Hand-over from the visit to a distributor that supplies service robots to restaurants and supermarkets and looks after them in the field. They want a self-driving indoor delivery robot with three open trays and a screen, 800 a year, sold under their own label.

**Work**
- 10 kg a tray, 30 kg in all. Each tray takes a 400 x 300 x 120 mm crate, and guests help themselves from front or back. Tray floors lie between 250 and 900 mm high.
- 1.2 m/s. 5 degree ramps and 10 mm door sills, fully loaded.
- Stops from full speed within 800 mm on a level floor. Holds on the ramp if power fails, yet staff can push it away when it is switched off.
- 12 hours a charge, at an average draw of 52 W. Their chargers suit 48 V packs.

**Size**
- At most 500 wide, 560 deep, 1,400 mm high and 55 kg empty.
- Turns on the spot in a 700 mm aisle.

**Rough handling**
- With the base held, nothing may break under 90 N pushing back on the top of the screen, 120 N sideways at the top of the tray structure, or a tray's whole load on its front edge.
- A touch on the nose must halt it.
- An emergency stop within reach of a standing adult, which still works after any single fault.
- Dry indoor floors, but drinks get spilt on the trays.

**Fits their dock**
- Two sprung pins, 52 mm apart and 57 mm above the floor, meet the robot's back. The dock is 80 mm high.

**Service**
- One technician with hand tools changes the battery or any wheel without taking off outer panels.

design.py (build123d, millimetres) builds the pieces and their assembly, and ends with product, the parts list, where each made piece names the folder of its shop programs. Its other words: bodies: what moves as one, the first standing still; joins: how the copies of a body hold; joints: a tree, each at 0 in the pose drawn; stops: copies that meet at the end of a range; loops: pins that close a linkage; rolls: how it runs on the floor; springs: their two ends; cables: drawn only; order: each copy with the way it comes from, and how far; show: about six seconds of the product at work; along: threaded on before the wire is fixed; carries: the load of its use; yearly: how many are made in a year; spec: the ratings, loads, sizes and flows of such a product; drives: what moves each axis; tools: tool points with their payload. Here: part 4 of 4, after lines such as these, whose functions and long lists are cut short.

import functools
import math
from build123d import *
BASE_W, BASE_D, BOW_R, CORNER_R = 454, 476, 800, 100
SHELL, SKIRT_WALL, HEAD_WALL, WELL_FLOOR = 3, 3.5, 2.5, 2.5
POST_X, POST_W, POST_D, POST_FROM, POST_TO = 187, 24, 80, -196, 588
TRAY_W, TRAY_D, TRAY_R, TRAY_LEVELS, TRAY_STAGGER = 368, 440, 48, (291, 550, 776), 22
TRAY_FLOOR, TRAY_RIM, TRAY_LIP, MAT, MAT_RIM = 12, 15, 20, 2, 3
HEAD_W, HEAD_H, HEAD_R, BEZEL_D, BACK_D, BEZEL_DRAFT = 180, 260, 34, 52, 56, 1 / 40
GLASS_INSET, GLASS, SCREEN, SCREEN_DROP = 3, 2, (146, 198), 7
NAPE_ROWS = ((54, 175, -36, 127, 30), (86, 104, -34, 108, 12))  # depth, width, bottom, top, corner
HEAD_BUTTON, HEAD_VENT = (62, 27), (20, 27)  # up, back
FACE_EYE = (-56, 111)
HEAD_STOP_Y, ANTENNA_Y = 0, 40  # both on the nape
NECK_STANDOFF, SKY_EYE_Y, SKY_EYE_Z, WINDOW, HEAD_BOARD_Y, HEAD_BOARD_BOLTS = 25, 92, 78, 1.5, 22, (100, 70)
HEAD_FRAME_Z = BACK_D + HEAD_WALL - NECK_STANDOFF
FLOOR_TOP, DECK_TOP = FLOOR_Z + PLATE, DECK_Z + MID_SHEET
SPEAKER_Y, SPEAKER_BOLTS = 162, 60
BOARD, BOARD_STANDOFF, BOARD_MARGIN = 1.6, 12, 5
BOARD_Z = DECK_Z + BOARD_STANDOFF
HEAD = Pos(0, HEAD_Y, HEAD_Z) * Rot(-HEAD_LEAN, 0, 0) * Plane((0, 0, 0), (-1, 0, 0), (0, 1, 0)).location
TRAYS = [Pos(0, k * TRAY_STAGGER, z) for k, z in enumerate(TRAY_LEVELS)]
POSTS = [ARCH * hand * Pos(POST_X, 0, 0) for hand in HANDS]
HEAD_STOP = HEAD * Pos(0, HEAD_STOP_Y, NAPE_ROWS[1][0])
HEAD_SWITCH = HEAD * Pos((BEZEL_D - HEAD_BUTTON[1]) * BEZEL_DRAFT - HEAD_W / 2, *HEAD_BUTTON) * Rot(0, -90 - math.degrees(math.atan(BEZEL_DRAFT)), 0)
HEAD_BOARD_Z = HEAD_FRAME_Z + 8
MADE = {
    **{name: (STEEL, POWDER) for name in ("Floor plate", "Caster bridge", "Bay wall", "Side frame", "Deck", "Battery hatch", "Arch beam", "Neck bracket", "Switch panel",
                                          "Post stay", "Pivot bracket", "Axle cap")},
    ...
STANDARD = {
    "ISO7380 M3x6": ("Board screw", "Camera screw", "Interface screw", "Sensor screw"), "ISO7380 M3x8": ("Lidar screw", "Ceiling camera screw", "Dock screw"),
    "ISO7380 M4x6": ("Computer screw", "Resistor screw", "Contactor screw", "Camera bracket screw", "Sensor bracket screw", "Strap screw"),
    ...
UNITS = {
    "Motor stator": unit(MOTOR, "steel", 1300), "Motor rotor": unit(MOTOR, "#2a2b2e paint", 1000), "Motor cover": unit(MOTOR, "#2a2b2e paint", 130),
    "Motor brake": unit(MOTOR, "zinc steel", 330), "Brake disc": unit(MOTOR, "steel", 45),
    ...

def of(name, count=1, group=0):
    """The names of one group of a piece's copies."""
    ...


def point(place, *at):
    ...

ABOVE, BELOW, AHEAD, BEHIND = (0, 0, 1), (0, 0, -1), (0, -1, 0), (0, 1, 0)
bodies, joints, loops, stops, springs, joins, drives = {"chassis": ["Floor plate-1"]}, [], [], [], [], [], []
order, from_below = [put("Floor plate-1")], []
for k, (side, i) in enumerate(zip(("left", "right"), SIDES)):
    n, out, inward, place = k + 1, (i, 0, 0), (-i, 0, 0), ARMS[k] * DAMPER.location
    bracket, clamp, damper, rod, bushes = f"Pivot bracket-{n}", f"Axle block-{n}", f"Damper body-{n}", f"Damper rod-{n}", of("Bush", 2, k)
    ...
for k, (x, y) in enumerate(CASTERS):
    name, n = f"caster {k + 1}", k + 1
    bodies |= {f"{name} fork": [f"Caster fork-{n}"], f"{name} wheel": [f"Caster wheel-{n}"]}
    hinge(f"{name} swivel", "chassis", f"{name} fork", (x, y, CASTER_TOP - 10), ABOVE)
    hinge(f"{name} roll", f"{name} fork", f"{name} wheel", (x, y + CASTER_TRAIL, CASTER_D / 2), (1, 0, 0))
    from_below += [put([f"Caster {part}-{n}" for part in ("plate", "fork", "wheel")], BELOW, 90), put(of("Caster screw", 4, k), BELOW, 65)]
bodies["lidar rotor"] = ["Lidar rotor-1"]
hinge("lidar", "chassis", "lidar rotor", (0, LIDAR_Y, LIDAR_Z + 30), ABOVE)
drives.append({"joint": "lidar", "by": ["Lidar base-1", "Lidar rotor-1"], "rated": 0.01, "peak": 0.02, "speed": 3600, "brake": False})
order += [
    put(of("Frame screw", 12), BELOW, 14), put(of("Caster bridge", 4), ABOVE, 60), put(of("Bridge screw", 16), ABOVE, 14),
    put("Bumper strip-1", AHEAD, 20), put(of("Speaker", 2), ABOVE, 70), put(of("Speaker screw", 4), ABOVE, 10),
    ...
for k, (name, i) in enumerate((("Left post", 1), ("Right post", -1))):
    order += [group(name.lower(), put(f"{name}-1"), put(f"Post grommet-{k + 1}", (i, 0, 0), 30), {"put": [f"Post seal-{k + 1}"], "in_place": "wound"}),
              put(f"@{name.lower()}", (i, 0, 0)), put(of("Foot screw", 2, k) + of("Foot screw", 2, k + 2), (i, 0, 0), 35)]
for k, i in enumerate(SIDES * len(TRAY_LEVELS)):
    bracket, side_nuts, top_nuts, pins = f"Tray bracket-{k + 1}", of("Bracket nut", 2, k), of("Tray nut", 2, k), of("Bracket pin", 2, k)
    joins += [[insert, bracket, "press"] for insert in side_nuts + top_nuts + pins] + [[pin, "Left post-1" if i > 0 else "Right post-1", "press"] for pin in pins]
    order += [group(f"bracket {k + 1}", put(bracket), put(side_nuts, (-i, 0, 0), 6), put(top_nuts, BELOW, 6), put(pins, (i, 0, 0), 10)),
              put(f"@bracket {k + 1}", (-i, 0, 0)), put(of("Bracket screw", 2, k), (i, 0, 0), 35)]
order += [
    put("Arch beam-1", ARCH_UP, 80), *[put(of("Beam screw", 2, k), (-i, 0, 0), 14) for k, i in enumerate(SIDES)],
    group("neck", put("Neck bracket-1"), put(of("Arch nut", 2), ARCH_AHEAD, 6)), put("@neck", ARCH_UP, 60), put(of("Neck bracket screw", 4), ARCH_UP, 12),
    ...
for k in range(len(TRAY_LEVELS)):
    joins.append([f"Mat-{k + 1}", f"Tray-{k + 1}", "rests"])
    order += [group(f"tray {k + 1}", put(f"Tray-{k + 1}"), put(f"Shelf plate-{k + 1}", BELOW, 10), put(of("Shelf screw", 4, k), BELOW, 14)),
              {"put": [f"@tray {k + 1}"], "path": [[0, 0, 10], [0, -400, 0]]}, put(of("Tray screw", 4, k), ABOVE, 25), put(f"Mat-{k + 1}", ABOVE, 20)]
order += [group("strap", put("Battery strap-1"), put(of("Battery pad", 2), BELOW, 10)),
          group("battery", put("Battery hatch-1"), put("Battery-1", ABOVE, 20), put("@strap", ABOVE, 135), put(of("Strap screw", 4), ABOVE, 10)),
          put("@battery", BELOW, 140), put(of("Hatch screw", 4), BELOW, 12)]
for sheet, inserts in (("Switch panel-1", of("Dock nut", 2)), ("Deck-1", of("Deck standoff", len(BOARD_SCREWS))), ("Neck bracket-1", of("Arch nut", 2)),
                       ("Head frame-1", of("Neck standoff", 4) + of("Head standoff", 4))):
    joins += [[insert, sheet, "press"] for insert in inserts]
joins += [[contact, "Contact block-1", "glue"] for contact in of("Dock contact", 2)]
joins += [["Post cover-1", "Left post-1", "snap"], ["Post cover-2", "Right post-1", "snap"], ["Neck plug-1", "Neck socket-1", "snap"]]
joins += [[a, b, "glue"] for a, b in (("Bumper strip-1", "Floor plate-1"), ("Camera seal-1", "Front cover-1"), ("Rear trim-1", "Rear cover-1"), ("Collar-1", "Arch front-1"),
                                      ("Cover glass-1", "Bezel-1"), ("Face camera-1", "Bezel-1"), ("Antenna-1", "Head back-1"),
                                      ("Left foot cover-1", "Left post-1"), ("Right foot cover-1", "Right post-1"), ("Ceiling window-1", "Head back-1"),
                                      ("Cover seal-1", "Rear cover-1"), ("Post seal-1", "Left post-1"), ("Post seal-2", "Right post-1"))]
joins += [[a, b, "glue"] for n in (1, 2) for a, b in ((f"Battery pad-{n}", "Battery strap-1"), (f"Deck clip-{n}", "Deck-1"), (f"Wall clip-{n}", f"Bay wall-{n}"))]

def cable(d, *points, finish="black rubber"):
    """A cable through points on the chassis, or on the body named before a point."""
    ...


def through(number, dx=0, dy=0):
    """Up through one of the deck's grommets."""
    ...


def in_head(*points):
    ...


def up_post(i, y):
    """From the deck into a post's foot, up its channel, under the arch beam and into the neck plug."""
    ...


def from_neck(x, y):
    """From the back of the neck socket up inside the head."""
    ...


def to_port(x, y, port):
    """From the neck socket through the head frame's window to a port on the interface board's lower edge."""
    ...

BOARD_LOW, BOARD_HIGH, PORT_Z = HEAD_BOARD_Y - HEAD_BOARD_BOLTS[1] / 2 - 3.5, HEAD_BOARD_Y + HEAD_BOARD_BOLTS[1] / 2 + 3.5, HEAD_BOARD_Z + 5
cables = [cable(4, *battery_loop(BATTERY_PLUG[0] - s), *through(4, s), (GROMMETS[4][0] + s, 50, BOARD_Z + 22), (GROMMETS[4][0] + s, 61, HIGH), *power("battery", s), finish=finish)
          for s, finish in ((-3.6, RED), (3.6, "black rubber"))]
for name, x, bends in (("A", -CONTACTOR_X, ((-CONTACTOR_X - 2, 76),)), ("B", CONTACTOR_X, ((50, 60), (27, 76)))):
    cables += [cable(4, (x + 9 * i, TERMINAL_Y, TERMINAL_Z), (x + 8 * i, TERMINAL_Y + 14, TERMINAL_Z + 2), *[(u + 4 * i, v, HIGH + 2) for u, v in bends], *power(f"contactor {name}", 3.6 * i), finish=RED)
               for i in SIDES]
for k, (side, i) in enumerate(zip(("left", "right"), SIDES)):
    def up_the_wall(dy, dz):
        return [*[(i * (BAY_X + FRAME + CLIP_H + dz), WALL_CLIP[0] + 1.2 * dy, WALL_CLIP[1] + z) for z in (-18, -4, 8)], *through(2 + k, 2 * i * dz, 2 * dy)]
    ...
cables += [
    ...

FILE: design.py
    cable(2, (-17, -SPEAKER_Y, FLOOR_TOP + 17), (-28, 6 - SPEAKER_Y, FLOOR_TOP + 20), (-35, -134, 62), (-42, -116, 70), (-64, -110, 90), (-92, -104, 116), *through(1, 3, 2), (-102, -70, BOARD_Z + 14), (-107, -32, BOARD_Z + 17), *up_post(-1, 0.5)),
    cable(3, *to_port(-3.5, 0, -28)), cable(3, *to_port(0, -3, 0), finish="blue rubber"), cable(3, *to_port(3.5, 0, 28)),
    cable(1.5, point(HEAD_SWITCH, 0, 0, -17), *in_head((-66, HEAD_BUTTON[0] - 2, 25), (-58, 40, 20), (-40, -30, 14), (-10, -54, 12)), *from_neck(0, 3)[::-1]),
    cable(2, *[point(HEAD_STOP, 0, y, -18) for y in (-9.5, -15)], *in_head((-3, -25, 60), (-7, -29, 46), (-7, -34, 29), (-5, -46, 13)), *from_neck(0, 0)[::-1]),
    cable(1, *in_head((0, -28, GLASS + 5.5), (4, -26, 20), (6, -26, HEAD_FRAME_Z + 4), (6, BOARD_LOW - 5, PORT_Z), (6, BOARD_LOW, PORT_Z))),
    cable(2, *in_head((0, SKY_EYE_Y + 4, SKY_EYE_Z - 13), (6, SKY_EYE_Y + 5, 56), (22, SKY_EYE_Y + 3, 48), (28, SKY_EYE_Y - 12, PORT_Z + 2), (28, BOARD_HIGH, PORT_Z))),
    cable(1.5, *in_head((*FACE_EYE, GLASS + HEAD_WALL + 5), (FACE_EYE[0] + 4, FACE_EYE[1] - 6, 18), (-24, 72, 20), (-17, 65, HEAD_FRAME_Z), (-22, 67, PORT_Z - 2), (-28, BOARD_HIGH + 4, PORT_Z), (-28, BOARD_HIGH, PORT_Z))),
    cable(1.2, *in_head((22, ANTENNA_Y, NAPE_ROWS[1][0] - HEAD_WALL - 1), (28, ANTENNA_Y - 2, 72), (32, 24, 54), (32, 16, HEAD_BOARD_Z + BOARD))),
]

product = {
    "name": "Three-tray delivery robot",
    "yearly": 800,
    "pieces": {**{name: {"folder": name.lower().replace(" ", "_"), "material": material, "finish": finish} for name, (material, finish) in MADE.items()},
               **{name: {"bought": size} for size, names in STANDARD.items() for name in names}, **UNITS},
    "bodies": bodies, "joins": joins, "joints": joints, "loops": loops, "stops": stops, "springs": springs, "drives": drives, "cables": cables, "order": order,
    "rolls": {"along": [0, -1, 0], "wheels": [["left wheel", "Tyre-1"], ["right wheel", "Tyre-2"], *[[f"caster {n} roll", f"Caster wheel-{n}"] for n in range(1, 5)]]},
    "tools": [{"on": f"Tray-{k + 1}", "at": point(at, 0, 0, TRAY_FLOOR), "payload_kg": 10} for k, at in enumerate(TRAYS)],
    "carries": [{"on": [tray], "newtons": 100} for tray in of("Tray", 3)],
    "show": [{"move": {"roll": 700, "lidar": 1440}, "seconds": 2.2}, {"light": True, "seconds": 1},
             {"move": {"roll": 600, "lidar": 2160, **{f"caster {n} swivel": 180 for n in range(1, 5)}}, "seconds": 1}, {"move": {"roll": 0, "lidar": 3240}, "seconds": 1.8}],
    "spec": {"size": [BASE_W, BASE_D / 2 + TRAY_D / 2 + 2 * TRAY_STAGGER, 1230], "grams": 50000, "volts": 48, "watts": 52, "run_hours": 12,
             # For strength, with the base held: a hard push on the head or sideways on a post, and a tray's whole load on its front edge
             "loads": [{"on": "Bezel-1", "newtons": 90, "way": list(BEHIND), "at": point(HEAD, 0, HEAD_H / 2 - 2, 0)},
                       {"on": "Left post-1", "newtons": 120, "way": [-1, 0, 0], "at": point(POSTS[0], POST_W, 0, POST_TO - 20)},
                       {"on": "Tray-3", "newtons": 100, "way": list(BELOW), "at": point(TRAYS[2], 0, 20 - TRAY_D / 2, TRAY_FLOOR)}]},
}
